Hello,

We run a home therapy service for people recovering from a stroke, and we build our own equipment. We need a soft robotic rehabilitation glove for the right hand, which closes and opens the patient's hand while they watch the healthy one. We plan to build 50 a year.

Each digit must move on its own, so that the index finger can close to the thumb while the others stay open. The hand should close round a beaker 80 mm across, hold 0.5 kg shared evenly by the five digits, and open flat again. One closing and opening may take 5 s. Our patients' hands are weak or mildly stiff, not severely spastic. We also want to read how far each digit has closed.

It should fit hands 200 to 210 mm round the palm and wrists 150 to 180 mm round. Therapists must be able to loosen it and reach the air connections without tools. Patients need to feel what they hold, so nothing hard, and nothing over 3 mm thick, may lie under the fingers. The glove with its connector may weigh 160 g. It will be worn on sweaty hands, and people will tug at the hose.

It must work with our control box. That gives air at 1.5 bar, relieved at 1.7 bar, at 5 L/min, through up to ten separately valved lines. It also has a 5 V supply and an I2C bus. Its hose ends in a flat-faced socket with an M36 × 1.5 male thread, ten 2.5 mm ports on a 21 mm circle, a half-round key 3.3 mm wide at the rim and a 3.5 mm four-pole plug on the axis. Everything under air must be proved at 3 bar.

Our workshop is a cut-and-sew shop with a laser and a small machine room. We have no moulding press, and assembly is by hand.

Regards

## Design

## What one finger has to do

Half a kilogram over five digits is 0.1 kg, or 0.98 N, at each fingertip. A long finger's pad lies 83 mm from its knuckle, so a weight resting on a straight finger takes 0.98 × 83 = 81 N·mm. I rate every joint at 0.1 N·m.

For the 80 mm beaker, a long finger's middle joint must bend about 38° and its end joint about 27°. I allow the knuckle, middle and end joints 40°, 85° and 35°, which also makes a loose fist. The thumb gets 50° and 60°.

## The wearer's bones as the frame

A hard frame would need fourteen pivots in line with fourteen joints, and would need resetting for each patient. I leave the frame out. The bones are the links, and a soft unit lies along the back of each digit. Under a finger there is only 1 mm of knit and, at two places, a 1 mm elastic loop.

## One bag to close, one to open

Moulded rubber bellows are out, as there is no press. Cloth welded into a bag suits the shop, but coated nylon doesn't stretch. At 160° of curl, air centred 6.8 mm above the bending line needs 2.79 × 6.8 = 19 mm more length. So the closing bag is pleated, with ridges every 17 mm.

The bag is 24 mm wide with a 3 mm weld all round. It is weakest in a trough, where about 40 mm of cloth swells to a section of 130 mm². At 1.5 bar that gives 0.15 × 130 × 6.8 = 133 N·mm. The ring and little fingers' units lean 27° and 33° against the joints, which leaves about 0.12 and 0.11 N·m. The index's flatter section gives an estimated 0.11. All exceed the 0.081 needed.

An elastic could open the finger. One that opens with 0.05 N·m takes the same from the curl, though, and leaves the index 0.06, which is too little. A second air bag can be emptied while the first one works.

This opening bag is flat, 25 mm wide, with a hollow 20 mm wide and 1 mm high. Only thread holds it down, so it swells to a tube of 6.7 mm radius. When bent, it gives up to π × 0.15 × 6.7³ = 142 N·mm.

Joining all five opening bags to one line would save four tubes. But an index closing while the others open would then fight 0.14 N·m with 0.11. So each bag has its own line, which uses all ten.

## Strips from root to tip

Every layer is one strip, so that no seam crosses a bending joint. There are two lengths: 122 mm for the index, middle and ring fingers, and 102 mm for the thumb and little finger. The opening bag has a tail 13 mm longer, which carries its port.

From the finger up, the layers are:

- a 1 mm backing of stretch knit, slotted for the bend sensor
- the opening bag, two 0.4 mm coated nylon sheets on a bought TPU rim, with a strip of open-cell foam inside so that no fold or tie shuts off the air
- the closing bag's two 0.4 mm sheets

The flat layers are cut on the laser. The pleated sheets are heat-set over combs, which suits 50 gloves a year without a press. The index's pleated sheets have their own combs, which set them swollen and curled by 26°, 60° and 25°. The other digits' sheets are set slack and straight.

Thread ties pass round the opening bag and backing, under the closing bag's ridges. Each link of the finger has at least one. Two more ties hold the end seams. No stitch enters the air.

## Holding the seams shut

The opening bag's seam is peeled by 0.15 × 6.7 = 1.0 N/mm at work and 2.0 at proof. I estimate 1.2 at work for the closing bag. I count on about 4 N/mm from a TPU weld, which burst tests must confirm.

A corner jutting into the air would raise the peel, so the opening bag's tail tapers from full width to 14 mm and the outline stays convex.

## Anchors and straps

The closing bag pushes with 0.15 × 130 = 20 N, and its root must not creep back. The finger roots are sewn to a hand strap of nylon that can't stretch, and the thumb's to a stay on that strap.

The hand strap opens across the palm under a 54 mm hook tab. On a 210 mm hand, about 30 mm of the tab still holds. The wrist strap is 25 mm wide and opens on top. On a 180 mm wrist its tab keeps about 20 mm of lap.

A twill cover, steamed to shape on a block, keeps clothing off the tubes. It is sewn to its flap on the thumb's side and hooks shut on the little finger's side, so it folds back to show every port. It is drawn on a 140 mm wrist, and on a 180 mm one its edges part by 180 − 140 = 40 mm. A hook tape that laps 10 mm would fall 30 mm short, so the flap's tape laps at least 50 mm over the cover, whose napped face lies outward. The tape's smooth back can't catch on clothing.

## Air, wires and one connector

The lines are bought 4 × 2.5 mm polyurethane tube on barbs. They cross the back of the hand and gather in two rows of five at the little finger's side. A webbing strap there squeezes them, so that a tug stops at the wrist.

A film bend sensor lies over each knuckle. Its wires run to a small board on the back of the hand, in a printed nylon pod that hooks onto a patch. One cable with an aramid cord follows the air lines and is potted in the connector.

The connector's body is turned from 6061 aluminium, 30 mm in diameter with a 34 mm flange. Ten O-rings of 1 mm cord sit in seats 0.8 mm deep, so the socket squeezes them by a fifth. The acetal nut slides back 8 mm, level with the mating face, so the key goes in before the thread. The lines can't be swapped.

## Building and servicing it

1. The ports are welded on first.
2. The closing bag's bottom sheet is spot-welded in its troughs to the opening bag's lid while that is still a single sheet. The top sheet follows, over a release strip.
3. The opening bag is closed last, along its rim only, so no weld crosses an airway.
4. Each pair of bags is proved at 3 bar before it is sewn to a bought knit liner, which by then carries its straps and patch.
5. The pod, lines, wrist webbing, connector and cover follow.

In service, the tubes pull off their barbs and the pod peels off. A leaking bag means cutting the ties of that digit.

## Check against the brief

- **Hold 0.5 kg:** to be tested. A straight, relaxed finger has 0.11 N·m or more against 0.081, but the thrust through the rest of the curl is unknown. An upright beaker also hangs by friction. At 83 mm, 0.11 N·m presses with 110 / 83 = 1.3 N, so the knit needs a friction of 0.98 / 1.3 = 0.75. That has to be measured before release; if the knit grips less, the fingertips need a thin grip print.
- **Close round 80 mm:** missed so far, though the joint ranges cover it. The wearer's joints lie below the bags, so the back of the finger lengthens as it curls while the nylon doesn't. The knit must give. The beaker's 65° needs 1.13 × 11.2 = 13 mm, and the index's 90° at the thumb 1.57 × 11.2 = 18 mm, too much for stitches. Ties that slide would catch on the trough welds, 17 mm apart, so beyond the root a stretch-knit pocket must hold the strips instead and let them slide. How tight it must sit to hold a swollen bag and still let it slide has to be found on trial pockets, and the loops and tip ties, which are stitched to the strips too, need another hold. The strips draw back from the fingertip, so whether the end joint follows is to be tested.
- **Index to thumb, each digit alone:** the lines allow each digit to move alone. The touch is missed until a pocket lets the index's strips slide those 18 mm; contact is then to be tested at index angles of about 40°, 45° and 5°.
- **Open flat:** missed by the index so far; to be tested on the other digits. The opening torque falls to nothing as the finger straightens, so a stiff finger may stop short. A taut tube wrinkles only at half its full torque, 142 / 2 = 71 N·mm, so the finger should stop near straight; how near is to be tested on mildly stiff hands. The index's set curl works against opening too. Its sheets must be set straight like the others', with a hold for its strips that has to be worked out along with the pockets, and shown to lie flat.
- **5 s cycle:** missed by this sum; to be tested. Both bags hold roughly 33 cm³ per digit, and a bag that starts flat takes 2.5 times its volume of free air. So a cycle uses up to 5 × 33 × 2.5 = 0.41 L, or 5 L/min, which is all that the box gives. Filling the lines and 1.5 m of hose takes about 0.12 L more, so a full cycle of all five digits takes about 6.4 s. The bags' volume is a rough figure, so may it take 8 s, or can your box give 8 L/min?
- **Read each digit:** missed so far. The film reads the knuckle only, and against a beaker, pressure tells no angle for the rest. A longer film must cross all of a digit's joints. How it is held as far as the last one, and still slides as the finger curls, has to be worked out.
- **Hand and wrist sizes:** met by the straps' laps. On a 180 mm wrist the cover's hook tape keeps at least 50 − 40 = 10 mm of lap; whether that holds is to be tested.
- **Loosen without tools, reach the ports:** met, as both straps open at hook tabs and the cover unhooks and folds back. Pulling the liner onto a stiff hand is to be tested.
- **Under the fingers:** met, 2 mm and soft.
- **Mass of 160 g:** to be weighed. I estimate 130 to 155 g with the connector. The pockets will add 240 cm² of knit at 0.02 g/cm², or 5 g, and the longer films about 1 g, which makes 136 to 161 g. Above 160 g, the connector's aluminium body must lose metal.
- **Sweat:** the sensor tabs are sleeved, and the board lies over a closed floor. To be tested in wear.
- **Tugs at the hose:** webbing and potting take them; to be tested.
- **Control box socket:** the sizes given are met, with an M36 × 1.5 nut, ten 2.5 mm ways on 21 mm, a 3.5 mm slot for the 3.3 mm key and a jack on the axis. The key is drawn midway between two ports, and the jack takes 5 V and I2C to the board. Your brief gives neither the key's angle nor the order of the plug's contacts, so could you send me both?
- **Proof at 3 bar:** to be tested on every bag, and on the lines and the connector.

The model that follows doesn't have the pockets, the longer films or the index's straight sheets yet. I hold its release for them, for the knit's friction, for the cycle time and for the socket's layout; only the last two wait for your answer.

design.py (build123d, millimetres) builds the pieces and their assembly, and ends with product, the parts list, where each made piece names the folder of its shop programs. Its other words: bodies: what moves as one, the first standing still; joins: how the copies of a body hold; joints: a tree, each at 0 in the pose drawn; flexible: thin and springy; cables: drawn only; order: each copy with the way it comes from, and how far; show: about six seconds of the product at work; stands: false if it is held, hung or bolted down; mounted: what a wall, door or bench holds; tube: a soft hose that may be pinched shut; flexes: a piece that bends as the hinge; slings: cloth or cord fast to two bodies; in_place: wound, tied or threaded where it sits; yearly: how many are made in a year; spec: the ratings, loads, sizes and flows of such a product; drives: what moves each axis; tools: tool points with their payload. Part 1 of 2:

FILE: design.py
"""Soft pneumatic rehabilitation glove for a right hand.

Each digit carries a pleated black bag, which curls it, on a flat blue bag, which opens it. Every layer is one strip from root to tip.
The two bags are tied with thread to a knit glove, and at their root to a hand strap that can't stretch. The wearer's bones are the
links. Ten air lines and a cable run under a twill cover to one coupling behind the wrist. The control box stands apart, and its own
hose, 1.5 m long, ends in the socket for that coupling.
"""

import functools
import math
from collections import namedtuple

from build123d import *


# Finger units. s runs along X from the knuckle; z = 0 is the underside of the backing.
PITCH = 17  # from ridge to ridge
TIP_TAB = 10  # from the last trough to the tip
SHEET = 0.4  # nylon cloth, coated with TPU on both faces
BACKING_W, BACKING_T = 26, 1  # a band of stretch knit, which grows with the back of the finger as it curls
# The opening bag is two flat sheets, welded face to face to a rim of TPU strip. Only thread holds it down, so it can swell round.
OPENER_W, RIM_W, RIM_T, CORNER_R = 25, 2.5, 1, 1
RIM_LEVEL = BACKING_T + SHEET
OPENER_TOP = RIM_LEVEL + RIM_T + SHEET
# Its tail tapers from the full width at the root tie, so that no corner of the weld juts into the air, where it would peel.
TAIL_L, TAIL_W, TAIL_PORT = 13, 14, 6  # the tail behind the root, flush with one edge, its width at the end, and the port on it
TAIL_Y = (OPENER_W - TAIL_W) / 2
SPACER_W, SPACER_PLAY, SPACER_SHORT = 5, 1, 3  # open-cell foam from port to tip, so that no fold or tie pinches the bag shut
BAG_W, SEAM_W = 24, 3  # the bending bag, and the weld all round it
BAG_LEVEL = OPENER_TOP + SHEET  # the inside of its bottom sheet in a trough
FOLD_SHARP, FOLD_STEEP = 0.35, 0.25  # how much sharper the crests and steeper the flanks are than those of a plain wave
CREASE = 0.03  # rounds the crease between two lobes
SENSOR_L, SENSOR_W, SENSOR_T, SENSOR_PLAY = 51, 6.4, 0.4, 0.8  # film bend sensor, in a slot of the backing over each knuckle
SLEEVE_L, SLEEVE_T = 7, 0.3  # heat-shrink with glue lining, which seals its tabs and solder joints against sweat
LOOP_W, LOOP_T = 6, 1  # elastic finger loops
TIE_W, TIE_T = 2.5, 0.4  # turns of thread round opening bag and backing, stitched through what lies under them
END_TIE_W, KNOT_D = 1, 2  # turns of thread round an end seam, outside the air, and the knots at its two sides
END_TACK_L = 9  # they run on under the backing, into the fingertip or the hand strap

# Air ports
PORT_D, PORT_TOP_D, PORT_RIM, PORT_BORE, PORT_HOLE = 10, 6, 0.8, 2.5, 5
PORT_H = {"bending": 3, "opening": 5}  # the tall one takes the whole barb, which the flat bag has no room for
PORT_BLEND = 3  # the sheet runs out from the port's flat seat over this width
ELBOW_D, ELBOW_ARM, ELBOW_BORE, ELBOW_KNEE = 5, 3, 1.6, 0.1
# barbs for tube of 2.5 bore; in a low port, the crest hooks under the flange
BARB_L, BARB_CONE, BARB_STEM_D, BARB_CREST_D, BARB_TIP_D = 5, 2, 2.7, 3.1, 2.2
LINE_D, LINE_BORE = 4, 2.5

# Heights of the bag's edge at a ridge and at a trough, and of its middle at a trough, a crest and the tip's tab; how far the bottom sheet
# sags under a crest; the run over which the bag swells behind an end seam; how full the section is; how the middle rises to a crest
# (under 1: in round lobes); how far the lobes spread; the share of its width that it keeps at a trough; how crisply a ridge parts from
# the pillow in a trough (1: not at all)
Pleat = namedtuple("Pleat", "ridge lift trough crest tab sag run full rise spread waist crisp")
SLACK = Pleat(10.5, 0, 6, 11.3, 3, 4, 4, 2.6, 1, 0, 1, 4)
PLUMP = Pleat(11.5, 3, 10.5, 16.5, 9, 7, 10, 5, 0.4, 1.2, 0.96, 1)  # under pressure

# root: its length behind the knuckle; hump: the height of the ridge on it, as a share of the others'; port: its place, the height of its
# seat, its tilt; ties: under which ridges (0: the root's); bends: where and how far it is curled as worn, round BEND_R
Kind = namedtuple("Kind", "pleat root hump port ridges ties bends", defaults=((),))
LONG_HINGES, BEND_R = (0, 45, 70), 23
LONG = Kind(SLACK, 27, 1, (-15, 6.5, 30), 5, (0, 2, 4, 5))
KINDS = {
    "Long": LONG,
    "Short": Kind(SLACK, 24, 0.6, (-13, 4.5, 10), 4, (0, 1, 3, 4)),
    "Index": LONG._replace(pleat=PLUMP, hump=0.6, port=(-15, 7.5, 30), bends=tuple(zip(LONG_HINGES, (26, 60, 25)))),
}

# The hand: X toward the fingertips, Y toward the thumb, Z out of its back.
# lie: roll, spread and droop of the finger unit; twist: the wearer's joints against that roll; hinges, loops: their places along it;
# side: of the opening bag's tail; swivels: of the two elbows; curl: each hinge's range from straight
# The units are wider than the fingers, so those of the ring and little fingers lean outward. The thread ties let a unit rock on its
# finger, and it rights itself under pressure; here it keeps its lean
THUMB_R, FINGER_R, LITTLE_R = 11, 10, 9
FINGER_CURL, LONG_LOOPS = (40, 85, 35), (30, 81)
Digit = namedtuple("Digit", "kind knuckle lie twist radius hinges loops side swivels curl")
DIGITS = {
    "thumb": Digit("Short", (-24.5, 32, -44), (-48, 27, 16), 0, THUMB_R, (0, 38), (30, 54), -1, (35, 25), (50, 60)),
    "index": Digit("Index", (-2, 27, -2), (-19, 6, 0), 0, FINGER_R, LONG_HINGES, LONG_LOOPS, 1, (25, 30), FINGER_CURL),
    "middle": Digit("Long", (7, -0.5, 1), (0, 1, 0), 0, FINGER_R, LONG_HINGES, LONG_LOOPS, 1, (10, 30), FINGER_CURL),
    "ring": Digit("Long", (-6.5, -25, -9), (33, 1, 0), -27, FINGER_R, LONG_HINGES, LONG_LOOPS, 1, (5, 10), FINGER_CURL),
    "little": Digit("Short", (-13, -43.5, -29), (48, -5, 0), -33, LITTLE_R, (0, 35, 53), (28, 64), 1, (-35, -25), FINGER_CURL),
}
FINGERS = list(DIGITS)[1:]
HINGES = {"thumb": ("knuckle", "end joint"), **{name: ("knuckle", "middle joint", "end joint") for name in FINGERS}}

# Liner: a seamless glove of stretch knit, drawn in parts that follow the wearer's bones
KNIT = 1
STALL_FLAT, TIP_OVERHANG = 2, 2  # the unit presses a stall's back this far flat, and ends this far beyond it
STALL_PARTING = 0.5  # of the web, this much goes with each stall
WEB_R, WEB_FROM = 6.5, -21  # the webs between the fingers: half their thickness, and their root in the palm
WEB_REACH = {"index": 20, "middle": 17, "ring": 20, "little": 19}  # how far beyond each knuckle they end
# Each section of the palm is a six-cornered core (y, z), grown by a radius
PALM_BACK, PALM_FRONT, PALM_EDGE_R = -2.5, -11, 3
PALM = [
    (-62, 13, [(12, PALM_BACK - 13), (-6, PALM_BACK - 13), (-17, -21), (-14, -26), (10, -27), (12, -21)]),
    (-44, 10, [(10, PALM_BACK - 10), (-8, PALM_BACK - 10), (-23, -23), (-28, -30.5), (7, -27), (11, -16)]),
]
# Behind the knuckles, its back lies in facets under the four roots. The outer two reach this far past their fingers' middles.
ARCH_AT, ARCH_R, ARCH_PAST, ARCH_UNDER = -29, 9, 3, (14, -18)
THUMB_WEB = [(-58, 9, (6, -19), (12, -28)), (-33, 7, (9, -24), (22, -45))]  # its sections: x, radius and two centres (y, z)
THUMB_SOCKET = (24, (-68, 11, -27), 10)  # how far it runs straight back from the knuckle, where it has sunk into the palm, and its radius there
SOCKET_AT, SOCKET_SUNK = -15, 3  # where a finger's stall begins to narrow into the palm, and by how much
CUFF_L, CUFF_R = 29, 16  # a rib knit, which stretches over the hand
CUFF_CORE = [(6.5, 3), (-6.5, 3), (-10, 0), (-6.5, -3), (6.5, -3), (10, 0)]
CUFF = Pos(-109, 15.5, PALM_BACK - CUFF_R - CUFF_CORE[0][1]) * Rot(0, 0, -22)  # its open end; X runs along the forearm

# Straps
# The wrist strap is open on top. Its hook tab wraps these angles on the little finger's and the thumb's side: for wrists of 140 to 190 mm
STRAP_W, STRAP_T, STRAP_AT, STRAP_GAP, TAB_WRAPS = 25, 1.5, 2, 1, (45, 150)
HOOK_T = 0.5  # moulded hook tape
# The hand strap: its band round the palm, from and to x; how far it runs on behind a root and before a root's tie
HAND_BAND, HAND_MARGIN = (-29, -17), 2
HAND_GAP_AT, HAND_TAB_SEWN, HAND_TAB_L = 12, 11, 54  # open across the palm, under a hook tab: for hands of 200 to 225 mm
THUMB_STAY = [(-25, 8), (-4, 8), (-4, -23.2), (-14, -17.5), (-17, -8), (-25, -8)]  # under the thumb's root; its slanted end is sewn to the hand strap
PATCH_L, PATCH_W, PATCH_T, PATCH_R = 34, 26, 2, 4
PATCH = Pos(-62, 3, PALM_BACK)

# Cover: its inner face at even steps along the hand, as (y on the little finger's side, y on the thumb's, top, and how full its
# shoulder is on the little finger's side: 2 is an ellipse)
TWILL, HEM_T, HEM_W = 1, 0.5, 6  # stretch twill, worn with its napped face out; the tape that binds its edges
COVER_SEAM, COVER_FULL = -28, 2.7
FLAP_LEVEL, FLAP_FULL = PALM_BACK - 2 * (CUFF_R + CUFF_CORE[0][1]) - STRAP_T, 5  # the flap lies flat against the wrist strap
COVER_FROM, COVER_STEP = -144, 10
COVER_ROWS = [
    (-25, 60, -1, 2.5),
    (-25, 56, 0, 2.5),
    (-25, 53, 1, 2.5),
    (-26, 49, 3, 2.5),
    (-30, 45, 6, 2.5),
    (-32, 41.5, 10, 2.5),
    (-36, 39, 13, 2.5),
    (-39, 36, 15, 2.4),
    (-41, 36, 17, 2.4),
    (-45, 39.5, 19, 2.6),
    (-51, 46, 20, 2.8),
    (-54.5, 49, 21, 2.8),
    (-56, 52, 22, 2.9),
    (-55.5, 53, 22, 2.3),
    (-54, 53, 21, 2),
]
# cross folds: x on the thumb's side, in the middle and on the little finger's side; height on the two sides; half width
FOLD_SPAN = 38
FOLDS = [
    (-35, -27, -22, -1.3, 0, 3.5),
    (-48, -39, -32, -1, 0, 4),
    (-63, -63, -50, -1.8, 0, 4),
    (-75, -73, -59, 2.2, 2.4, 2.4),
    (-80, -82, -72, 1.8, 1.2, 2.2),
    (-87, -93, -88, 0, 2.2, 3.5),
    (-107, -112, -105, 0, -1.2, 4),
]
KNUCKLE_EDGE = [(-42, 62), (-28, 50), (-22, 42), (-19, 30), (-14, 9), (-10, -11), (-14, -27), (-20, -46), (-30, -66)]
CUFF_EDGE = [(-110, 62), (-112, 46), (-115, 32), (-123, 14), (-132, -1), (-136, -17), (-137, -66)]
PALM_EDGE = [(-66, 62), (-68, 34), (-64, 14), (-52, -2), (-44, -18), (-42, -40), (-42, -66)]  # leaves the ball of the thumb free
# The cover opens along the little finger's side. Its hook tape: from and to x, and the angles that it laps over flap and cover.
# It reaches at least 50 mm over the cover, whose edges part by 40 mm on a 180 mm wrist
CLOSURE_ALONG, CLOSURE_LAPS = (-116, -66), (-36, 84)

# Sensor pod on the back of the hand
BOARD_L, BOARD_W, BOARD_T, BOARD_R, BOARD_HOLE, BOARD_LEVEL = 26, 19, 1, 1.5, 2.2, 1.5
BOARD_SCREWS = [(0, 6.6), (0, -6.6)]
POD_WALL, POD_ROOF, POD_PLAY, POD_H, POD_POST, POD_PILOT = 1.2, 1.5, 0.4, 7.3, 4.6, 1.5
POD_L, POD_W = BOARD_L + 2 * (POD_PLAY + POD_WALL), BOARD_W + 2 * (POD_PLAY + POD_WALL)
POD_R = BOARD_R + POD_PLAY + POD_WALL
FLOOR_T = 0.5  # a film on peelable tape, which keeps sweat from the board; under it, hook tape: the pod lifts off the patch
POD = PATCH * Pos(0, 0, PATCH_T + HOOK_T + FLOOR_T)
JST_PITCH, JST_DEPTH, JST_H, JST_WALL, JST_INSET, JST_PROUD = 1, 4.25, 2.9, 0.5, 0.7, 2.7  # JST SH side-entry sockets and their plugs
JST_GRIP = 0.04  # a plug's friction ribs are this much wider than its socket
SENSOR_WAYS, BUS_WAYS = 2 * len(DIGITS), 4
SCREW_D, SCREW_PITCH, SCREW_L, SCREW_HEAD_D, SCREW_HEAD_H = 2, 0.9, 5, 3.5, 1.4
WIRE_D, CABLE_D, CABLE_STRIPPED = 0.6, 1.8, 5  # the bus cable has four cores and an aramid cord in one sheath

# The bundle: two rows of five lines, strapped to the cuff on the little finger's side
BUNDLE_PITCH, BUNDLE_W, BUNDLE_T, BUNDLE_GRIP = LINE_D, 8, 1, 0.3  # the webbing squeezes lines and cable, so that no pull reaches ports or plug
BUNDLE_R, BUNDLE_CORE = LINE_D / 2 - BUNDLE_GRIP, (BUNDLE_PITCH, (len(DIGITS) - 1) * BUNDLE_PITCH)
BUNDLE = CUFF * Pos(7, CUFF_CORE[2][0] - CUFF_R - STRAP_T - BUNDLE_T - BUNDLE_R - BUNDLE_PITCH / 2, -1)
LINE_LEAD, BUS_LEAD, WIRE_LEAD = 14, 9, 6  # how stiffly an air line, the bus cable and a sensor's wires leave their ends
# the points that each passes on its way over the hand
ROUTES = {
    ("thumb", "bending"): [(-44.5, 30, -12), (-54, 23, 1), (-64.5, 14.5, 10), (-76, 1.5, 10.5), (-88, -12.5, 4.5), (-99.5, -22.5, -8)],
    ("thumb", "opening"): [(-58.5, 25.5, -4.5), (-70.5, 20, 2.5), (-81.5, 10, 6.5), (-90, -5.5, 4), (-98, -17.5, -8)],
    ("index", "bending"): [(-37, 16, 10.5), (-48.5, 5.5, 11.5), (-59.5, -4.5, 11), (-71.5, -13.5, 7), (-84.5, -21, -2.5), (-98, -24.5, -13.5)],
    ("index", "opening"): [(-54, 18, 11.5), (-66, 6.5, 13), (-76, -5, 10.5), (-84.5, -15, 1), (-95.5, -20, -12.5)],
    ("middle", "bending"): [(-30.5, -6.5, 6.5), (-43.5, -12.5, 2), (-56.5, -18, -2.5), (-70, -22.5, -7), (-84, -26, -13), (-98, -26, -19.5)],
    ("middle", "opening"): [(-43.5, -7, 9), (-55, -13.5, 4), (-69.5, -18.5, -2), (-84, -22, -9.5), (-97, -21.5, -18.5)],
    ("ring", "bending"): [(-44.5, -30.5, -5), (-58.5, -31, -8), (-73, -31, -12.5), (-86.5, -29.5, -19), (-99, -26, -24.5)],
    ("ring", "opening"): [(-60, -28, -3.5), (-72, -26.5, -11.5), (-84.5, -25, -18.5), (-97.5, -21.5, -24)],
    ("little", "bending"): [(-44.5, -40.5, -12), (-57.5, -34, -12), (-71, -30, -17), (-85, -27.5, -23.5), (-98.5, -25, -29)],
    ("little", "opening"): [(-61, -37.5, -14), (-72, -31.5, -22), (-84, -26, -28), (-97, -21, -30)],
}
BUS_ROUTE = [(-84, -1, 2.5), (-89, -10.5, -2), (-94.5, -19, -7), (-101.5, -21.5, -13.5)]
WIRE_ROUTES = {
    "thumb": [(-50.5, 29.5, -29), (-55, 28.5, -25.5), (-55.5, 26.5, -18.5), (-52, 23, -9), (-47, 17, -0.5), (-44, 10.5, 3.5)],
    "index": [(-33.5, 22, -0.5), (-36, 17, 0), (-38.5, 11, 1.5), (-42, 6.5, 3.5)],
    "middle": [(-25, -2.5, 1.5), (-33, -3, 1.5), (-40, 0, 3)],
    "ring": [(-37.5, -22.5, -7), (-38.5, -16, -3.5), (-39.5, -8.5, 0.5), (-42, -2, 3.5)],
    "little": [(-40.5, -40, -24.5), (-42, -32, -17), (-43.5, -24.5, -9), (-42.5, -14.5, -3), (-43, -6, 3)],
}
FAN_FROM, FAN_TO = 24, 18  # how long the lines keep their way out of the bundle, and into the coupling

# Coupling: Z runs from its mating face toward the glove
COUPLING = Pos(-208, -11, -23) * Rot(0, 0, -8) * Rot(0, 90, 0)
BODY_D, BODY_L, FLANGE_D, FLANGE_L, EDGE_BREAK = 30, 18, 34, 3, 0.5
WAY_PCD, WAY_D, WAY_THREAD, WAY_PITCH, WAY_THREAD_L = 21, 2.5, 3, 0.5, 5
SEAL_BORE, SEAL_CORD, SEAL_SEAT_D, SEAL_SEAT_L = 3, 1, 4.8, 0.8  # O-rings, tight in their seats, squeezed by a fifth against the hose's socket
KEY_W, KEY_DEPTH = 3.5, 1.8  # the socket's key enters here, so that the lines can't be swapped
RING_WIRE, RING_GAP, RING_AT = 2, 4, 15  # snap ring DIN 7993 A30; the nut slides back to it, clear of the mating face, so that the key goes in first
NUT_D, NUT_THREAD, NUT_PITCH, NUT_THREAD_L, NUT_RELIEF, NUT_RELIEF_D, NUT_LIP, NUT_PLAY = 41, 36, 1.5, 8, 3, 36.6, 3, 0.3  # M36 x 1.5, onto the hose's socket
FITTING_AF, FITTING_HEX, FITTING_THREAD_L, FITTING_BORE = 4.5, 2.5, 3.5, 1.4
GASKET_T, GASKET_SEATED = 0.5, 0.4  # under each fitting, which is set with thread lock
# Socket for the hose's 3.5 mm four-pole jack plug. It lies on the axis, so it mates at any turn, and the plug leads the coupling in.
JACK_D, JACK_L, JACK_THREAD, JACK_PITCH, JACK_NECK_L, JACK_BORE, JACK_REACH, JACK_NUT_AF, JACK_NUT_T = 8, 10, 6, 0.5, 4.5, 3.6, 14, 8, 1.8
WELL_D, WELL_L, WEB_T, WEB_HOLE, JACK_ROOM_D = 12.5, 3, 2, 6.2, 8.5  # the well for its nut and spanner, the web that it clamps, and its room
JACK = COUPLING * Pos(0, 0, WELL_L + WEB_T)
BOOT_L, BOOT_TIP_D = 10, 3.5  # hot-melt, which pots the solder joints and the cable's cord in that room, and runs out as a bend relief

POSE = Rot(0, 19, 0) * Plane((0, 0, 0), (0, 0, 1), (0, -1, 0)).location * Rot(0, 11, 0) * Rot(10, 0, 0)
NUT_AT = FLANGE_L - NUT_RELIEF - NUT_THREAD_L
NUT_RIM = Plane(POSE * COUPLING * Pos(0, 0, NUT_AT))
WORN = Pos(0, 0, (NUT_D / 2 - EDGE_BREAK) * math.sqrt(1 - NUT_RIM.z_dir.Z**2) - NUT_RIM.origin.Z) * POSE

BASE = (Align.CENTER, Align.CENTER, Align.MIN)


def ease(t):
    t = min(max(t, 0), 1)
    return t * t * (3 - 2 * t)


def mix(a, b, t):
    return a + (b - a) * t


def steps(start, end, step):
    count = round((end - start) / step)
    return [mix(start, end, k / count) for k in range(count + 1)]


def spot(place, x=0, y=0, z=0):
    return (place * Pos(x, y, z)).position


def heading(place, x=0, y=0, z=0):
    return spot(place, x, y, z) - place.position


def lifted(face, by):
    """The face that stands off a face(u, v) along its normal."""

    def point(u, v, nudge=0.001):
        normal = (face(u + nudge, v) - face(u - nudge, v)).cross(face(u, v + nudge) - face(u, v - nudge))
        return face(u, v) + normal.normalized() * by

    return point


def layer(low, high, along, bands):
    """The solid between two faces, lofted through its lengthwise sections, band by band so that seams stay crisp."""

    def strands(v):
        return [Edge.make_spline([face(u, v) for u in along], parameters=along) for face in (low, high)]

    def section(under, over):
        return Wire([under, Edge.make_line(under @ 1, over @ 1), over, Edge.make_line(over @ 0, under @ 0)])

    skins = [skin for across in bands for skin in Shell.make_loft([section(*strands(v)) for v in across]).faces()]
    rims = [Face.make_surface_from_curves(*strands(v)) for v in (bands[0][0], bands[-1][-1])]
    return Solid(Shell(skins + rims))


def cloth(face, along, bands, under, over):
    return layer(lifted(face, under), lifted(face, over), along, bands)


def link(name):
    """Where a digit's unit lies in the hand."""
    roll, spread, droop = DIGITS[name].lie
    return Pos(DIGITS[name].knuckle) * Rot(roll, 0, 0) * Rot(0, 0, spread) * Rot(0, droop, 0)


def tip(kind):
    return KINDS[kind].ridges * PITCH + TIP_TAB


def turns(kind, level=OPENER_TOP):
    """A unit's bends as (start, end, degrees), measured along the layer at a level."""
    bends, lag = [], 0
    for hinge, angle in KINDS[kind].bends:
        start = hinge - math.radians(angle) * BEND_R / 2 - lag
        bends.append((start, start + math.radians(angle) * (BEND_R + level - OPENER_TOP), angle))
        lag += math.radians(angle) * (OPENER_TOP - level)
    return bends


def course(kind, s, level=OPENER_TOP):
    """x and z of the backing's underside at s, and how far it has turned there, in radians."""
    x = z = turn = done = 0
    radius = BEND_R - OPENER_TOP
    for start, end, angle in turns(kind, level):
        if s > start:
            after = turn + math.radians(angle) * min((s - start) / (end - start), 1)
            x += (start - done) * math.cos(turn) + radius * (math.sin(after) - math.sin(turn))
            z += (done - start) * math.sin(turn) + radius * (math.cos(after) - math.cos(turn))
            turn, done = after, min(s, end)
    return x + (s - done) * math.cos(turn), z - (s - done) * math.sin(turn), turn


def station(kind, s, level=OPENER_TOP):
    x, z, turn = course(kind, s, level)
    return Pos(x, 0, z) * Rot(0, math.degrees(turn), 0)


def along(name, s):
    return link(name) * station(DIGITS[name].kind, s)


def laid(kind, straight, level=OPENER_TOP):
    """A straight piece, laid along a unit's bends. It keeps its length at the level given."""
    box = straight.bounding_box()
    stops = [box.min.X, *(s for start, end, angle in turns(kind, level) for s in (start, end) if box.min.X + CREASE < s < box.max.X - CREASE), box.max.X]
    with BuildPart() as piece:
        for start, end in zip(stops, stops[1:]):
            place, turn = station(kind, start, level), course(kind, end, level)[2] - course(kind, start, level)[2]
            length = Pos(-start, 0, 0) * (straight & Solid.make_box(end - start, 4 * BEND_R, 4 * BEND_R, Plane((start, -2 * BEND_R, -2 * BEND_R))))
            if turn > 1e-6:
                revolve([place * face for face in length.faces().group_by(Axis.X)[0]], Axis(spot(place, z=OPENER_TOP - BEND_R), heading(place, y=1)), math.degrees(turn))
            else:
                add(place * length)
    return piece.part


# ---- Bending bags


def bag_point(kind, top, s, y):
    """The air side of a bag's top or bottom sheet, s along it and y across."""
    unit, last = KINDS[kind], tip(kind) - TIP_TAB
    pleat, share = unit.pleat, unit.hump if s < 0 else 1
    turn = 2 * math.pi * min(max(s, -PITCH), last) / PITCH
    rise = math.sin(turn / 2) ** 2
    shut = ease((s + unit.root - SEAM_W) / pleat.run) * ease((tip(kind) - SEAM_W - s) / pleat.run)
    lift = pleat.lift * shut * (1 - rise)
    edge = pleat.ridge * share * rise + lift
    shift = PITCH / (2 * math.pi) * (FOLD_SHARP * math.sin(turn) + FOLD_STEEP * math.sin(2 * turn) / 2)
    side = min(abs(y) / (BAG_W / 2 - SEAM_W), 1)
    dome, pillow = (1 - side**pleat.full) ** 2, (1 - side**4) ** 2
    y *= mix(1, pleat.waist, shut * (1 - rise**2))
    if not top:
        height = edge - (pleat.sag * share * rise + lift) * pillow
    else:
        lobe = ((rise + CREASE) ** pleat.rise - CREASE**pleat.rise) / ((1 + CREASE) ** pleat.rise - CREASE**pleat.rise)
        crest = mix(pleat.trough, pleat.crest, share**2)
        tube = mix(pleat.trough * dome, pleat.tab * pillow, ease((s - last) / (PITCH / 2) + 1))
        height = (mix(edge, crest * lobe, dome) ** pleat.crisp + (tube * shut * (1 - lobe)) ** pleat.crisp) ** (1 / pleat.crisp)
        shift *= 1 - pleat.spread * dome * shut
        at, seat, tilt = unit.port
        flat = 1 - ease((math.hypot(s + shift - at, y) - PORT_D / 2) / PORT_BLEND)
        height = mix(height, seat + (s + shift - at) * math.tan(math.radians(tilt)), flat)
    x, z, bend = course(kind, s + shift)
    return Vector(x + (BAG_LEVEL + height) * math.sin(bend), y, z + (BAG_LEVEL + height) * math.cos(bend))


def bag_face(kind, top):
    edge, weld = BAG_W / 2, BAG_W / 2 - SEAM_W
    return functools.partial(bag_point, kind, top), steps(-KINDS[kind].root, tip(kind), 1), [[-edge, -weld], steps(-weld, weld, 0.75), [weld, edge]]


@functools.cache
def top_sheet(kind):
    with BuildPart() as sheet:
        add(cloth(*bag_face(kind, True), 0, SHEET))
        with Locations((KINDS[kind].port[0], 0, 0)):
            Cylinder(PORT_HOLE / 2, 2 * PITCH, align=BASE, mode=Mode.SUBTRACT)
    return sheet.part


@functools.cache
def bottom_sheet(kind):
    with BuildPart() as sheet:
        add(cloth(*bag_face(kind, False), -SHEET, 0))
    return sheet.part


def port_place(name, duty):
    digit, unit = DIGITS[name], KINDS[DIGITS[name].kind]
    if duty == "opening":
        return link(name) * Pos(-unit.root - TAIL_PORT, digit.side * TAIL_Y, OPENER_TOP)
    at, seat, tilt = unit.port
    return link(name) * Pos(at, 0, BAG_LEVEL + seat) * Rot(0, -tilt, 0) * Pos(0, 0, SHEET)


def elbow_place(name, duty):
    return port_place(name, duty) * Pos(0, 0, PORT_H[duty]) * Rot(0, 0, DIGITS[name].swivels[duty == "opening"])


@functools.cache
def air_port(height):
    with BuildPart() as port:
        with BuildSketch(Plane.XZ):
            Polygon((PORT_BORE / 2, 0), (PORT_D / 2, 0), (PORT_D / 2 - PORT_RIM / 4, PORT_RIM), (PORT_TOP_D / 2, height), (PORT_BORE / 2, height), align=None)
        revolve(axis=Axis.Z)
    return port.part


def barb():
    with BuildPart(mode=Mode.PRIVATE) as spigot:
        Cylinder(BARB_STEM_D / 2, BARB_L - BARB_CONE, align=BASE)
        with Locations((0, 0, BARB_L - BARB_CONE)):
            Cone(BARB_CREST_D / 2, BARB_TIP_D / 2, BARB_CONE, align=BASE)
    return spigot.part


@functools.cache
def make_elbow():
    knee = Pos(0, 0, ELBOW_D / 2)
    legs = [(knee * Rot(180, 0, 0), ELBOW_D / 2), (knee * Rot(0, -90, 0), ELBOW_ARM)]
    spigot = barb()
    with BuildPart() as elbow:
        with Locations(knee):
            Sphere(ELBOW_D / 2 + ELBOW_KNEE)
        split(bisect_by=Plane.XY)
        for leg, reach in legs:
            with Locations(leg):
                Cylinder(ELBOW_D / 2, reach, align=BASE)
            add(leg * Pos(0, 0, reach) * spigot)
        with Locations(knee):
            Sphere(ELBOW_BORE / 2 + 2 * ELBOW_KNEE, mode=Mode.SUBTRACT)
        for leg, reach in legs:
            with Locations(leg):
                Cylinder(ELBOW_BORE / 2, reach + BARB_L, align=BASE, mode=Mode.SUBTRACT)
    return elbow.part


# ---- Opening bags and backings: flat blanks, each at its level


def opener_outline(kind, inset=0):
    """The opening bag with its tail; or, less the rim, its hollow."""
    root, front, half = -KINDS[kind].root, tip(kind), OPENER_W / 2
    with BuildSketch() as outline:
        Polygon((root - TAIL_L, half), (root - TAIL_L, half - TAIL_W), (root + SEAM_W / 2, -half), (front, -half), (front, half), align=None)
        if inset:
            offset(amount=-inset)
        fillet(outline.vertices(), CORNER_R)
    return outline.sketch


def opener_base(kind):
    with BuildPart() as sheet:
        extrude(Pos(0, 0, BACKING_T) * opener_outline(kind), SHEET)
    return sheet.part


def opener_rim(kind):
    with BuildPart() as rim:
        with BuildSketch(Plane.XY.offset(RIM_LEVEL)):
            add(opener_outline(kind))
            add(opener_outline(kind, RIM_W), mode=Mode.SUBTRACT)
        extrude(amount=RIM_T)
    return rim.part


def opener_lid(kind):
    with BuildPart() as sheet:
        with BuildSketch(Plane.XY.offset(OPENER_TOP - SHEET)):
            add(opener_outline(kind))
            with Locations((-KINDS[kind].root - TAIL_PORT, TAIL_Y)):
                Circle(PORT_HOLE / 2, mode=Mode.SUBTRACT)
        extrude(amount=SHEET)
    return sheet.part


def airway_spacer(kind):
    start = -KINDS[kind].root - TAIL_PORT + PORT_HOLE / 2 + SPACER_PLAY
    with BuildPart() as spacer:
        with BuildSketch(Plane.XY.offset(RIM_LEVEL)):
            with Locations((start, TAIL_Y)):
                RectangleRounded(tip(kind) - RIM_W - SPACER_SHORT - start, SPACER_W, CORNER_R, align=(Align.MIN, Align.CENTER))
        extrude(amount=RIM_T)
    return spacer.part


def backing(kind):
    root = KINDS[kind].root
    with BuildPart() as strip:
        with BuildSketch() as outline:
            with Locations((-root, 0)):
                Rectangle(root + tip(kind), BACKING_W, align=(Align.MIN, Align.CENTER))
                SlotOverall(2 * (SENSOR_L + SENSOR_PLAY), SENSOR_W + 2 * SENSOR_PLAY, mode=Mode.SUBTRACT)
            fillet([v for v in outline.vertices() if v.X in (-root, tip(kind))], CORNER_R)
        extrude(amount=BACKING_T)
    return strip.part


def sensor_film(root=0):
    with BuildPart() as film:
        with BuildSketch(Plane.XY.offset(SLEEVE_T)):
            with Locations((-root, 0)):
                SlotOverall(2 * SENSOR_L, SENSOR_W)
            split(bisect_by=Plane.YZ.offset(-root))
        extrude(amount=SENSOR_T)
    return film.part


@functools.cache
def strip(kind, blank):
    flat = blank(kind)
    return laid(kind, flat, flat.bounding_box().center().Z)


@functools.cache
def make_bend_sensor():
    return sensor_film()


def make_index_bend_sensor():
    return laid("Index", sensor_film(LONG.root), SLEEVE_T + SENSOR_T / 2)


@functools.cache
def make_sensor_sleeve():
    with BuildPart() as sleeve:
        with BuildSketch(Plane.YZ):
            with Locations((0, SLEEVE_T + SENSOR_T / 2)):
                RectangleRounded(SENSOR_W + 2 * SLEEVE_T, SENSOR_T + 2 * SLEEVE_T, SLEEVE_T)
                Rectangle(SENSOR_W, SENSOR_T, mode=Mode.SUBTRACT)
        extrude(amount=SLEEVE_L)
    return sleeve.part


def thread_turns(width, top):
    """A closed ring of thread, under the backing and over the layer whose top is given."""
    side = [(BACKING_W / 2, 0), (BACKING_W / 2, BACKING_T), (OPENER_W / 2, OPENER_TOP), (BAG_W / 2, top)][: 4 if top > OPENER_TOP else 3]
    room = [*side, *((-y, z) for y, z in reversed(side))]
    with BuildPart() as tie:
        with BuildSketch(Plane.YZ):
            Polygon(*room, align=None)
            offset(amount=TIE_T)
            Polygon(*room, align=None, mode=Mode.SUBTRACT)
        extrude(amount=width / 2, both=True)
    return tie.part


@functools.cache
def make_thread_tie():
    return thread_turns(TIE_W, OPENER_TOP)


@functools.cache
def make_end_tie():
    ring = thread_turns(END_TIE_W, BAG_LEVEL + SHEET)
    with BuildPart() as tie:
        add(ring)
        with Locations(*[(0, side * (BAG_W + KNOT_D) / 2, BAG_LEVEL + SHEET + TIE_T) for side in (1, -1)]):
            Sphere(KNOT_D / 2)
        Box(END_TACK_L, TIE_W, TIE_T, align=(Align.MIN, Align.CENTER, Align.MAX))
    return tie.part


def finger_loop(radius):
    depth = radius - STALL_FLAT + TIE_T
    with BuildPart() as loop:
        with BuildSketch(Plane.YZ):
            SlotCenterToCenter(2 * depth, 2 * (radius + LOOP_T), rotation=90)
            SlotCenterToCenter(2 * depth, 2 * radius, rotation=90, mode=Mode.SUBTRACT)
            split(bisect_by=Plane.XZ, keep=Keep.TOP)
        extrude(amount=LOOP_W / 2, both=True)
    return loop.part


# ---- Liner


def stall_axis(radius):
    """The level of a finger's middle. The ties pass between its stall and the backing."""
    return STALL_FLAT - radius - TIE_T


def stall_section(radius, inset, plane):
    with BuildSketch(plane) as section:
        with Locations((0, stall_axis(radius))):
            Circle(radius - inset)
        split(bisect_by=Plane.XZ.offset(TIE_T + inset), keep=Keep.TOP)
    return section.sketch


def finger_body(name, inset, start, end=None):
    """A length of a straight finger; without an end, it runs out in the fingertip."""
    radius = DIGITS[name].radius
    with BuildPart() as body:
        if end is None:
            ball = tip(DIGITS[name].kind) - TIP_OVERHANG - radius
            with BuildSketch(Plane.XY.offset(stall_axis(radius))):
                with BuildLine():
                    Polyline((ball + radius - inset, 0), (start, 0), (start, radius - inset), (ball, radius - inset))
                    CenterArc((ball, 0), radius - inset, 0, 90)
                make_face()
            revolve(axis=Axis((0, 0, stall_axis(radius)), (1, 0, 0)))
            split(bisect_by=Plane.XY.offset(-TIE_T - inset), keep=Keep.BOTTOM)
        else:
            extrude(stall_section(radius, inset, Plane.YZ.offset(start)), end - start, dir=(1, 0, 0))
    return body.part


@functools.cache
def stall(name, k):
    """The knit over a second or third phalanx."""
    start, end = [*DIGITS[name].hinges, None][k - 1 : k + 1]
    with BuildPart() as tube:
        add(finger_body(name, 0, start, end))
        add(finger_body(name, KNIT, start, end), mode=Mode.SUBTRACT)
    return laid(DIGITS[name].kind, tube.part)


def grown(core, radius, plane):
    with BuildSketch(plane) as section:
        Polygon(*core, align=None)
        offset(amount=radius)
    return section.sketch


def arch_core():
    """The core of the palm behind the knuckles. Its sides lie under middle, ring and little finger, across the palm, and under the index."""

    def facet(name):
        return [Vector(*tuple(v)[1:]) for v in (spot(link(name), z=-SHEET - ARCH_R), heading(Rot(DIGITS[name].lie[0], 0, 0), y=1))]

    def corner(one, other):
        (a, u), (b, v) = facet(one), facet(other)
        return a + u * ((b - a).cross(v).Z / u.cross(v).Z)

    little, index = (facet(name)[0] + facet(name)[1] * past for name, past in (("little", -ARCH_PAST), ("index", ARCH_PAST)))
    return [(p.X, p.Y) for p in (*map(corner, FINGERS, FINGERS[1:]), little, Vector(*ARCH_UNDER), index)]


def web_side(name, inset):
    """The outline of the webs, in the plane in which a finger's unit bends."""
    digit = DIGITS[name]
    root, end = (spot(station(digit.kind, s), z=stall_axis(digit.radius)) for s in (WEB_FROM - digit.knuckle[0], WEB_REACH[name] - WEB_R))
    with BuildSketch(Plane.XZ) as side:
        SlotCenterPoint(((root.X + end.X) / 2, (root.Z + end.Z) / 2), (end.X, end.Z), 2 * (WEB_R - inset))
    return link(name) * side.sketch


def hand_body(inset):
    """The wearer's hand from the cuff to the middle joints: with the knit on it, or, less the knit, bare."""
    sections = [grown(CUFF_CORE, CUFF_R - inset, Plane(CUFF * Plane.YZ.offset(CUFF_L).location))]
    sections += [grown(core, radius - inset, Plane.YZ.offset(x)) for x, radius, core in [*PALM, (ARCH_AT, ARCH_R, arch_core())]]
    with BuildPart(mode=Mode.PRIVATE) as arch:
        extrude(sections[-1], PALM_FRONT - inset - ARCH_AT, dir=(1, 0, 0))
        fillet(arch.faces().sort_by(Axis.X)[-1].edges(), PALM_EDGE_R - inset)
    with BuildPart(mode=Mode.PRIVATE) as thumb_web:
        for x, radius, *centres in THUMB_WEB:
            with BuildSketch(Plane.YZ.offset(x - inset)):
                SlotCenterPoint(Vector(*centres[0]) / 2 + Vector(*centres[1]) / 2, centres[1], 2 * (radius - inset))
        loft(ruled=True)
        fillet(thumb_web.faces().sort_by(Axis.X)[-1].edges(), PALM_EDGE_R - inset)
    with BuildPart() as hand:
        loft(sections, ruled=True)
        add(arch.part)
        add(thumb_web.part)
        for name, digit in DIGITS.items():
            place = link(name)
            if name == "thumb":
                back, sunk, sunk_r = THUMB_SOCKET
                root = Plane(Vector(sunk) - heading(place, z=stall_axis(sunk_r)), x_dir=heading(place, y=1), z_dir=heading(place, 1))
            else:
                back, sunk_r = max(digit.knuckle[0] - SOCKET_AT, SOCKET_SUNK), digit.radius - SOCKET_SUNK
                root = Plane(place * Pos(ARCH_AT + 2 * KNIT - digit.knuckle[0], 0, -SOCKET_SUNK) * Plane.YZ.location)
            add(place * laid(digit.kind, finger_body(name, inset, -back, digit.hinges[1])))
            loft([stall_section(digit.radius, inset, Plane(place * Plane.YZ.offset(-back).location)), stall_section(sunk_r, inset, root)], ruled=True)
        loft([web_side(name, inset) for name in FINGERS], ruled=True)
    return hand.part


@functools.cache
def hand_knit():
    outside, inside = hand_body(0), hand_body(KNIT)
    with BuildPart() as knit:
        add(outside)
        add(inside, mode=Mode.SUBTRACT)
    return knit.part


def first_phalanx(name):
    """The room that moves with a first phalanx."""
    digit = DIGITS[name]
    with BuildPart() as room:
        with BuildSketch(Plane.YZ):
            with Locations((0, stall_axis(digit.radius))):
                Circle(digit.radius + STALL_PARTING)
        extrude(amount=digit.hinges[1] + KNIT)
    return link(name) * laid(digit.kind, room.part)


def first_stall(name):
    knit, room = hand_knit(), first_phalanx(name)
    with BuildPart() as part:
        add(knit)
        add(room, mode=Mode.INTERSECT)
    return part.part


def make_liner_hand():
    knit, rooms = hand_knit(), [first_phalanx(name) for name in DIGITS]
    with BuildPart() as palm:
        add(knit)
        for room in rooms:
            add(room, mode=Mode.SUBTRACT)
    return palm.part


def band_section(core, inner, outer):
    with BuildSketch(Plane.YZ) as band:
        add(grown(core, outer, Plane.XY))
        add(grown(core, inner, Plane.XY), mode=Mode.SUBTRACT)
    return band.sketch


def make_liner_wrist():
    with BuildPart() as cuff:
        extrude(band_section(CUFF_CORE, CUFF_R - KNIT, CUFF_R), CUFF_L, dir=(1, 0, 0))
    return cuff.part


# ---- Straps

# A strap is a list of runs: each goes straight for a length, and then turns about a corner of its core, toward the little finger over the
# back; it reaches from and to x. Its section starts at a point (y, z) of the core, with a heading in degrees from +Y.
Run = namedtuple("Run", "length turn span")
Strap = namedtuple("Strap", "start heading radius thickness runs")


def core_sides(core):
    """For each side of a core: its start, its heading, its length, and the turn at its end."""
    sides = [Vector(*b) - Vector(*a) for a, b in zip(core, [*core[1:], core[0]])]
    headings = [math.degrees(math.atan2(side.Y, side.X)) for side in sides]
    return [(Vector(*a), way, side.length, (after - way) % 360) for a, side, way, after in zip(core, sides, headings, [*headings[1:], headings[0]])]


def turn_span(run, after):
    return max(run.span[0], after.span[0]), min(run.span[1], after.span[1])


def strap_start(strap):
    """X runs along the hand, Y along the strap and -Z outward."""
    return Pos(0, strap.start.X, strap.start.Y) * Rot(strap.heading, 0, 0)


def strap_body(strap):
    def section(span):
        with BuildSketch(Plane(place * Plane.XZ.location)) as across:
            with Locations((span[0], -strap.radius)):
                Rectangle(span[1] - span[0], strap.thickness, align=(Align.MIN, Align.MAX))
        return across.sketch

    place = strap_start(strap)
    with BuildPart() as band:
        for run, after in zip(strap.runs, [*strap.runs[1:], strap.runs[-1]]):
            if run.length:
                extrude(section(run.span), run.length, dir=heading(place, y=1))
                place *= Pos(0, run.length, 0)
            if run.turn:
                revolve(section(turn_span(run, after)), Axis(spot(place), (1, 0, 0)), run.turn)
                place *= Rot(run.turn, 0, 0)
    return band.part


def open_band(core, side, gap_at, radius, thickness, spans):
    """A strap all round a core, with its gap on one of the sides."""
    sides = core_sides(core)
    start, way, length, turn = sides[side]
    runs = [Run(*sides[k % len(sides)][2:], spans[k % len(sides)]) for k in range(side + 1, side + len(sides))]
    first, last = Run(length - gap_at - STRAP_GAP / 2, turn, spans[side]), Run(gap_at - STRAP_GAP / 2, 0, spans[side])
    return Strap(start + Vector(gap_at + STRAP_GAP / 2, 0).rotate(Axis.Z, way), way, radius, thickness, [first, *runs, last])


def wrist_strap():
    return open_band(CUFF_CORE, 0, CUFF_CORE[0][0], CUFF_R, STRAP_T, [(0, STRAP_W)] * len(CUFF_CORE))


def strap_tab():
    (sewn, hooked), (top, down, *_, under, up) = TAB_WRAPS, core_sides(CUFF_CORE)
    runs = [(under[2], under[3]), (up[2], up[3]), (top[2], top[3]), (down[2], sewn - top[3])]
    lead = hooked - up[3] - under[3]
    return Strap(under[0], under[1] - lead, CUFF_R + STRAP_T, STRAP_T, [Run(length, turn, (0, STRAP_W)) for length, turn in [(0, lead), *runs]])


def hand_strap():
    def span(name):
        knuckle, (rear, front) = DIGITS[name].knuckle[0], HAND_BAND
        return min(knuckle - KINDS[DIGITS[name].kind].root - HAND_MARGIN, rear), max(knuckle - PITCH / 2 + HAND_MARGIN, front)

    return open_band(arch_core(), 3, HAND_GAP_AT, ARCH_R, SHEET, [*map(span, FINGERS[1:]), HAND_BAND, HAND_BAND, span("index")])


def make_wrist_strap():
    return strap_body(wrist_strap())


def make_strap_tab():
    return strap_body(strap_tab())


def make_hand_strap():
    return strap_body(hand_strap())


def make_hand_tab():
    with BuildPart() as tab:
        with BuildSketch():
            RectangleRounded(HAND_BAND[1] - HAND_BAND[0], HAND_TAB_L, CORNER_R, align=(Align.MIN, Align.MIN))
        extrude(amount=HOOK_T)
    return tab.part


def make_thumb_stay():
    with BuildPart() as stay:
        with BuildSketch() as outline:
            Polygon(*THUMB_STAY, align=None)
            fillet(outline.vertices(), CORNER_R)
        extrude(amount=SHEET, dir=(0, 0, -1))
    return stay.part


def hand_tab_place():
    return strap_start(hand_strap()) * Pos(HAND_BAND[0], -STRAP_GAP - HAND_TAB_SEWN, -ARCH_R - SHEET - HOOK_T)


def make_anchor_patch():
    with BuildPart() as patch:
        with BuildSketch():
            RectangleRounded(PATCH_L, PATCH_W, PATCH_R)
        extrude(amount=PATCH_T)
    return patch.part


def make_bundle_strap():
    with BuildPart() as strap:
        with BuildSketch(Plane.YZ):
            for radius, mode in ((BUNDLE_R + BUNDLE_T, Mode.ADD), (BUNDLE_R, Mode.SUBTRACT)):
                RectangleRounded(*(side + 2 * radius for side in BUNDLE_CORE), radius, mode=mode)
        extrude(amount=BUNDLE_W / 2, both=True)
    return strap.part


# ---- Cover

COVER_TO = COVER_FROM + COVER_STEP * (len(COVER_ROWS) - 1)


def cover_row(x):
    """The cover's row at any x, on a smooth curve through the given ones."""
    at = (x - COVER_FROM) / COVER_STEP
    k = min(max(math.floor(at), 0), len(COVER_ROWS) - 2)
    t, near = at - k, [COVER_ROWS[min(max(k + i, 0), len(COVER_ROWS) - 1)] for i in (-1, 0, 1, 2)]
    return [b + t * (c - a + t * (2 * a - 5 * b + 4 * c - d + t * (3 * (b - c) + d - a))) / 2 for a, b, c, d in zip(*near)]


def cover_point(x, angle):
    """The cover's inner face; the angle runs from the little finger's side over the back, or, negative, under the wrist."""
    y0, y1, top, shoulder = cover_row(x)
    across, up = -math.cos(math.radians(angle)), math.sin(math.radians(angle))
    full = FLAP_FULL if angle < 0 else shoulder if angle < 90 else COVER_FULL
    reach = (abs(across) ** full + abs(up) ** full) ** (-1 / full)
    y, z = mix(y0, y1, (1 + reach * across) / 2), reach * abs(up) * ((top if up > 0 else FLAP_LEVEL) - COVER_SEAM)
    side, fold = y / FOLD_SPAN, 0
    for thumb, middle, little, thumb_height, little_height, half in FOLDS:
        line = middle + side * (thumb - little) / 2 + side**2 * ((thumb + little) / 2 - middle)
        fold += mix(little_height, thumb_height, ease((side + 1) / 2)) * math.exp(-(((x - line) / half) ** 2))
    fold *= ease(1 + 2 * up)  # the folds run out on the flap
    return Vector(x, y + fold * across, COVER_SEAM + z + fold * up)


def cover_edge(points, shift):
    return [(x + shift, y) for x, y in points]


def cover_plan(rear, front):
    """The outline between two edges, seen from the back of the hand."""
    with BuildSketch(Plane.XY.offset(COVER_SEAM)) as plan:
        with BuildLine():
            Spline(*rear)
            Line(rear[-1], front[-1])
            Spline(*front)
            Line(front[0], rear[0])
        make_face()
    return plan.sketch


# side (1: the back, -1: under the wrist), the layer's two faces, and its rear and front edges
Panel = namedtuple("Panel", "side under over rear front")
PANELS = {
    "Cover": Panel(1, 0, TWILL, CUFF_EDGE, KNUCKLE_EDGE),
    "Cover flap": Panel(-1, 0, TWILL, CUFF_EDGE, PALM_EDGE),
    "Knuckle hem": Panel(1, TWILL, TWILL + HEM_T, cover_edge(KNUCKLE_EDGE, -HEM_W), KNUCKLE_EDGE),
    "Cuff hem": Panel(1, TWILL, TWILL + HEM_T, CUFF_EDGE, cover_edge(CUFF_EDGE, HEM_W)),
    "Flap hem": Panel(-1, TWILL, TWILL + HEM_T, CUFF_EDGE, cover_edge(CUFF_EDGE, HEM_W)),
    "Palm hem": Panel(-1, TWILL, TWILL + HEM_T, cover_edge(PALM_EDGE, -HEM_W), PALM_EDGE),
}


def panel_face(cut):
    ends = [x for x, y in cut.rear + cut.front]
    return cover_point, steps(max(min(ends) - HEM_W, COVER_FROM), min(max(ends) + HEM_W, COVER_TO), 1.5), [steps(0, 180, 6) if cut.side > 0 else steps(-180, 0, 6)]


def panel(kind):
    cut = PANELS[kind]
    with BuildPart() as twill:
        add(cloth(*panel_face(cut), cut.under, cut.over))
        extrude(cover_plan(cut.rear, cut.front), -COVER_FROM, both=True, mode=Mode.INTERSECT)
    return twill.part


def closure_face():
    flap, cover = CLOSURE_LAPS
    return cover_point, steps(*CLOSURE_ALONG, 1), [steps(flap, 0, 6), steps(0, cover, 6)]


def make_cover_closure():
    with BuildPart() as tape:
        add(cloth(*closure_face(), TWILL, TWILL + HOOK_T))
    return tape.part


# ---- Sensor pod


def jst_width(ways):
    return (ways + 2) * JST_PITCH


def make_sensor_board():
    with BuildPart() as board:
        with BuildSketch():
            RectangleRounded(BOARD_L, BOARD_W, BOARD_R)
            with Locations(*BOARD_SCREWS):
                Circle(BOARD_HOLE / 2, mode=Mode.SUBTRACT)
        extrude(amount=BOARD_T)
    return board.part


def make_sensor_pod():
    board_top = BOARD_LEVEL + BOARD_T
    with BuildPart() as pod:
        with BuildSketch():
            RectangleRounded(POD_L, POD_W, POD_R)
        extrude(amount=POD_H)
        fillet(pod.edges().group_by(Axis.Z)[-1], POD_ROOF)
        with BuildSketch():
            RectangleRounded(POD_L - 2 * POD_WALL, POD_W - 2 * POD_WALL, BOARD_R + POD_PLAY)
        extrude(amount=POD_H - POD_ROOF, mode=Mode.SUBTRACT)
        with Locations(*[(x, y, board_top) for x, y in BOARD_SCREWS]):
            Cylinder(POD_POST / 2, POD_H - POD_ROOF - board_top, align=BASE)
            Cylinder(POD_PILOT / 2, POD_H, align=BASE, mode=Mode.SUBTRACT)
        for end, ways in ((1, SENSOR_WAYS), (-1, BUS_WAYS)):  # doors for the plugs, over a sill
            with Locations((end * POD_L / 2, 0, BOARD_LEVEL)):
                Box(3 * POD_WALL, jst_width(ways) + 2 * POD_PLAY, POD_H - POD_ROOF - BOARD_LEVEL, align=BASE, mode=Mode.SUBTRACT)
    return pod.part

def pod_sole(thickness):
    with BuildPart() as sole:
        with BuildSketch():
            RectangleRounded(POD_L, POD_W, POD_R)
        extrude(amount=thickness)
    return sole.part


def make_pod_floor():
    return pod_sole(FLOOR_T)


def make_hook_pad():
    return pod_sole(HOOK_T)


def jst_socket(ways):
    with BuildPart() as socket:
        Box(JST_DEPTH, jst_width(ways), JST_H, align=(Align.MAX, Align.CENTER, Align.MIN))
        add(jst_plug(ways, grip=0), mode=Mode.SUBTRACT)
    return socket.part


def jst_plug(ways, grip=JST_GRIP):
    with BuildPart() as plug:
        with Locations((JST_PROUD, 0, JST_WALL)):
            Box(JST_DEPTH + JST_PROUD - 2 * JST_WALL, jst_width(ways) - 2 * JST_WALL + grip, JST_H - 2 * JST_WALL, align=(Align.MAX, Align.CENTER, Align.MIN))
    return plug.part


def jst_place(turn):
    return POD * Rot(0, 0, turn) * Pos(BOARD_L / 2 - JST_INSET, 0, BOARD_LEVEL + BOARD_T)


@functools.cache
def make_board_screw():
    with BuildPart() as screw:
        Cylinder(SCREW_HEAD_D / 2, SCREW_HEAD_H, align=BASE)
        fillet(screw.edges().sort_by(Axis.Z)[-1], SCREW_HEAD_H / 2)
        Cylinder(SCREW_D / 2, SCREW_L, align=(Align.CENTER, Align.CENTER, Align.MAX))
    return screw.part


# ---- Air lines and coupling


def bundle_seat(name, duty):
    """Across and up in the bundle: the opening lines lie next to the wrist, the thumb's on top."""
    return BUNDLE_PITCH * (0.5 if duty == "opening" else -0.5), BUNDLE_PITCH * (2 - list(DIGITS).index(name))


def way_angle(name, duty):
    """The ways stand round the coupling in the order of the bundle."""
    return 180 + (360 / len(ROUTES)) * (list(DIGITS).index(name) + 0.5) * (-1 if duty == "opening" else 1)


def way_place(name, duty):
    return COUPLING * Rot(0, 0, way_angle(name, duty)) * Pos(WAY_PCD / 2, 0, 0)


def line_start(name, duty):
    """The glove's end of a line; the line leaves it along -X."""
    return elbow_place(name, duty) * Pos(-ELBOW_ARM, 0, ELBOW_D / 2)


def drape(start, route, end, lead):
    """A smooth run through a route, which leaves one place and enters the other along their -X."""
    points = [spot(start), *map(Vector, route), spot(end)]
    return Edge.make_spline(points, [heading(start, -lead), heading(end, -lead)], parameters=list(range(len(points))), scale=False)


def run(start, route, lead, seat, end, straight=BARB_L):
    """Over the hand, through the bundle strap and out to the coupling."""
    entry = BUNDLE * Pos(BUNDLE_W / 2, *seat)
    with BuildLine() as path:
        add(drape(start, route, entry, lead))
        Line(spot(entry), spot(entry, -BUNDLE_W))
        Bezier(spot(entry, -BUNDLE_W), spot(entry, -BUNDLE_W - FAN_FROM), spot(end, z=straight + FAN_TO), spot(end, z=straight))
        Line(spot(end, z=straight), spot(end))
    return path.wire()


def air_line(name, duty):
    start = line_start(name, duty)
    with BuildPart() as tube:
        with BuildLine() as path:
            Line(spot(start), spot(start, -BARB_L))
            add(run(start * Pos(-BARB_L, 0, 0), ROUTES[name, duty], LINE_LEAD, bundle_seat(name, duty), way_place(name, duty) * Pos(0, 0, BODY_L + GASKET_SEATED + FITTING_HEX)))
        with BuildSketch(start * Plane.YZ.location):
            Circle(LINE_D / 2)
            Circle(LINE_BORE / 2, mode=Mode.SUBTRACT)
        sweep(path=path.wire())
    return tube.part


WAY_ANGLES = sorted(way_angle(*line) for line in ROUTES)


def make_coupling_body():
    with BuildPart() as body:
        with BuildSketch(Plane.XZ) as half:
            Polygon((0, 0), (FLANGE_D / 2, 0), (FLANGE_D / 2, FLANGE_L), (BODY_D / 2, FLANGE_L), (BODY_D / 2, BODY_L), (0, BODY_L), align=None)
            chamfer([v for v in half.vertices() if v.X > 0 and v.Y in (0, BODY_L)], EDGE_BREAK)
            with Locations((BODY_D / 2, RING_AT)):
                Circle(RING_WIRE / 2, mode=Mode.SUBTRACT)
        revolve(axis=Axis.Z)
        Cylinder(WEB_HOLE / 2, BODY_L, align=BASE, mode=Mode.SUBTRACT)
        Cylinder(WELL_D / 2, WELL_L, align=BASE, mode=Mode.SUBTRACT)
        with Locations((0, 0, WELL_L + WEB_T)):
            Cylinder(JACK_ROOM_D / 2, BODY_L, align=BASE, mode=Mode.SUBTRACT)
        with PolarLocations(WAY_PCD / 2, len(WAY_ANGLES), WAY_ANGLES[0]):
            Cylinder(WAY_D / 2, BODY_L, align=BASE, mode=Mode.SUBTRACT)
            Cylinder(SEAL_SEAT_D / 2, SEAL_SEAT_L, align=BASE, mode=Mode.SUBTRACT)
            with Locations((0, 0, BODY_L - WAY_THREAD_L)):
                Cylinder(WAY_THREAD / 2, WAY_THREAD_L, align=BASE, mode=Mode.SUBTRACT)
        with BuildSketch():
            with Locations((FLANGE_D / 2, 0)):
                SlotOverall(2 * KEY_DEPTH, KEY_W)
        extrude(amount=FLANGE_L, mode=Mode.SUBTRACT)
    return body.part


def make_coupling_nut():
    lip_at = NUT_THREAD_L + NUT_RELIEF
    with BuildPart() as nut:
        Cylinder(NUT_D / 2, lip_at + NUT_LIP, align=BASE)
        chamfer(nut.edges().filter_by(GeomType.CIRCLE), EDGE_BREAK)
        Cylinder(NUT_THREAD / 2, NUT_THREAD_L, align=BASE, mode=Mode.SUBTRACT)
        with Locations((0, 0, NUT_THREAD_L)):
            Cylinder(NUT_RELIEF_D / 2, NUT_RELIEF, align=BASE, mode=Mode.SUBTRACT)
        Cylinder((BODY_D + NUT_PLAY) / 2, lip_at + NUT_LIP, align=BASE, mode=Mode.SUBTRACT)
    return nut.part


def make_snap_ring():
    with BuildPart() as ring:
        Torus(BODY_D / 2, RING_WIRE / 2)
        Box(BODY_D, RING_GAP, 2 * RING_WIRE, align=(Align.MIN, Align.CENTER, Align.CENTER), mode=Mode.SUBTRACT)
    return ring.part


@functools.cache
def make_face_seal():
    with BuildPart() as seal:
        Torus((SEAL_BORE + SEAL_CORD) / 2, SEAL_CORD / 2)
    return seal.part


@functools.cache
def make_barb_fitting():
    with BuildPart() as fitting:
        with BuildSketch():
            RegularPolygon(FITTING_AF / 2, 6, major_radius=False)
        extrude(amount=FITTING_HEX)
        with Locations((0, 0, FITTING_HEX)):
            add(barb())
        Cylinder(WAY_THREAD / 2, FITTING_THREAD_L, align=(Align.CENTER, Align.CENTER, Align.MAX))
        Cylinder(FITTING_BORE / 2, 4 * BARB_L, mode=Mode.SUBTRACT)
    return fitting.part


@functools.cache
def make_fitting_gasket():
    with BuildPart() as gasket:
        Cylinder(FITTING_AF / 2, GASKET_T, align=BASE)
        Cylinder(WAY_THREAD / 2, GASKET_T, align=BASE, mode=Mode.SUBTRACT)
    return gasket.part


def make_jack_socket():
    with BuildPart() as socket:
        Cylinder(JACK_D / 2, JACK_L, align=BASE)
        with Locations((0, 0, -JACK_NECK_L)):
            Cylinder(JACK_THREAD / 2, JACK_NECK_L, align=BASE)
            Cylinder(JACK_BORE / 2, JACK_REACH, align=BASE, mode=Mode.SUBTRACT)
    return socket.part


def make_cable_boot():
    potted = BODY_L - WELL_L - WEB_T - JACK_L
    with BuildPart() as boot:
        with BuildSketch(Plane.XZ):
            Polygon((CABLE_D / 2, 0), (JACK_ROOM_D / 2, 0), (JACK_ROOM_D / 2, potted), (BOOT_TIP_D / 2, BOOT_L), (CABLE_D / 2, BOOT_L), align=None)
        revolve(axis=Axis.Z)
    return boot.part


def make_jack_nut():
    with BuildPart() as nut:
        with BuildSketch():
            RegularPolygon(JACK_NUT_AF / 2, 6, major_radius=False)
            Circle(JACK_THREAD / 2, mode=Mode.SUBTRACT)
        extrude(amount=JACK_NUT_T)
    return nut.part


# ---- The pieces that share a builder


def make_long_top_sheet():
    return top_sheet("Long")


def make_long_bottom_sheet():
    return bottom_sheet("Long")


def make_long_opener_lid():
    return strip("Long", opener_lid)


def make_long_opener_rim():
    return strip("Long", opener_rim)


def make_long_opener_base():
    return strip("Long", opener_base)


def make_long_airway_spacer():
    return strip("Long", airway_spacer)


def make_long_backing():
    return strip("Long", backing)


def make_short_top_sheet():
    return top_sheet("Short")


def make_short_bottom_sheet():
    return bottom_sheet("Short")


def make_short_opener_lid():
    return strip("Short", opener_lid)


def make_short_opener_rim():
    return strip("Short", opener_rim)


def make_short_opener_base():
    return strip("Short", opener_base)


def make_short_airway_spacer():
    return strip("Short", airway_spacer)


def make_short_backing():
    return strip("Short", backing)


def make_index_top_sheet():
    return top_sheet("Index")


def make_index_bottom_sheet():
    return bottom_sheet("Index")


def make_index_opener_lid():
    return strip("Index", opener_lid)


def make_index_opener_rim():
    return laid("Index", opener_rim("Index"))


def make_index_opener_base():
    return strip("Index", opener_base)
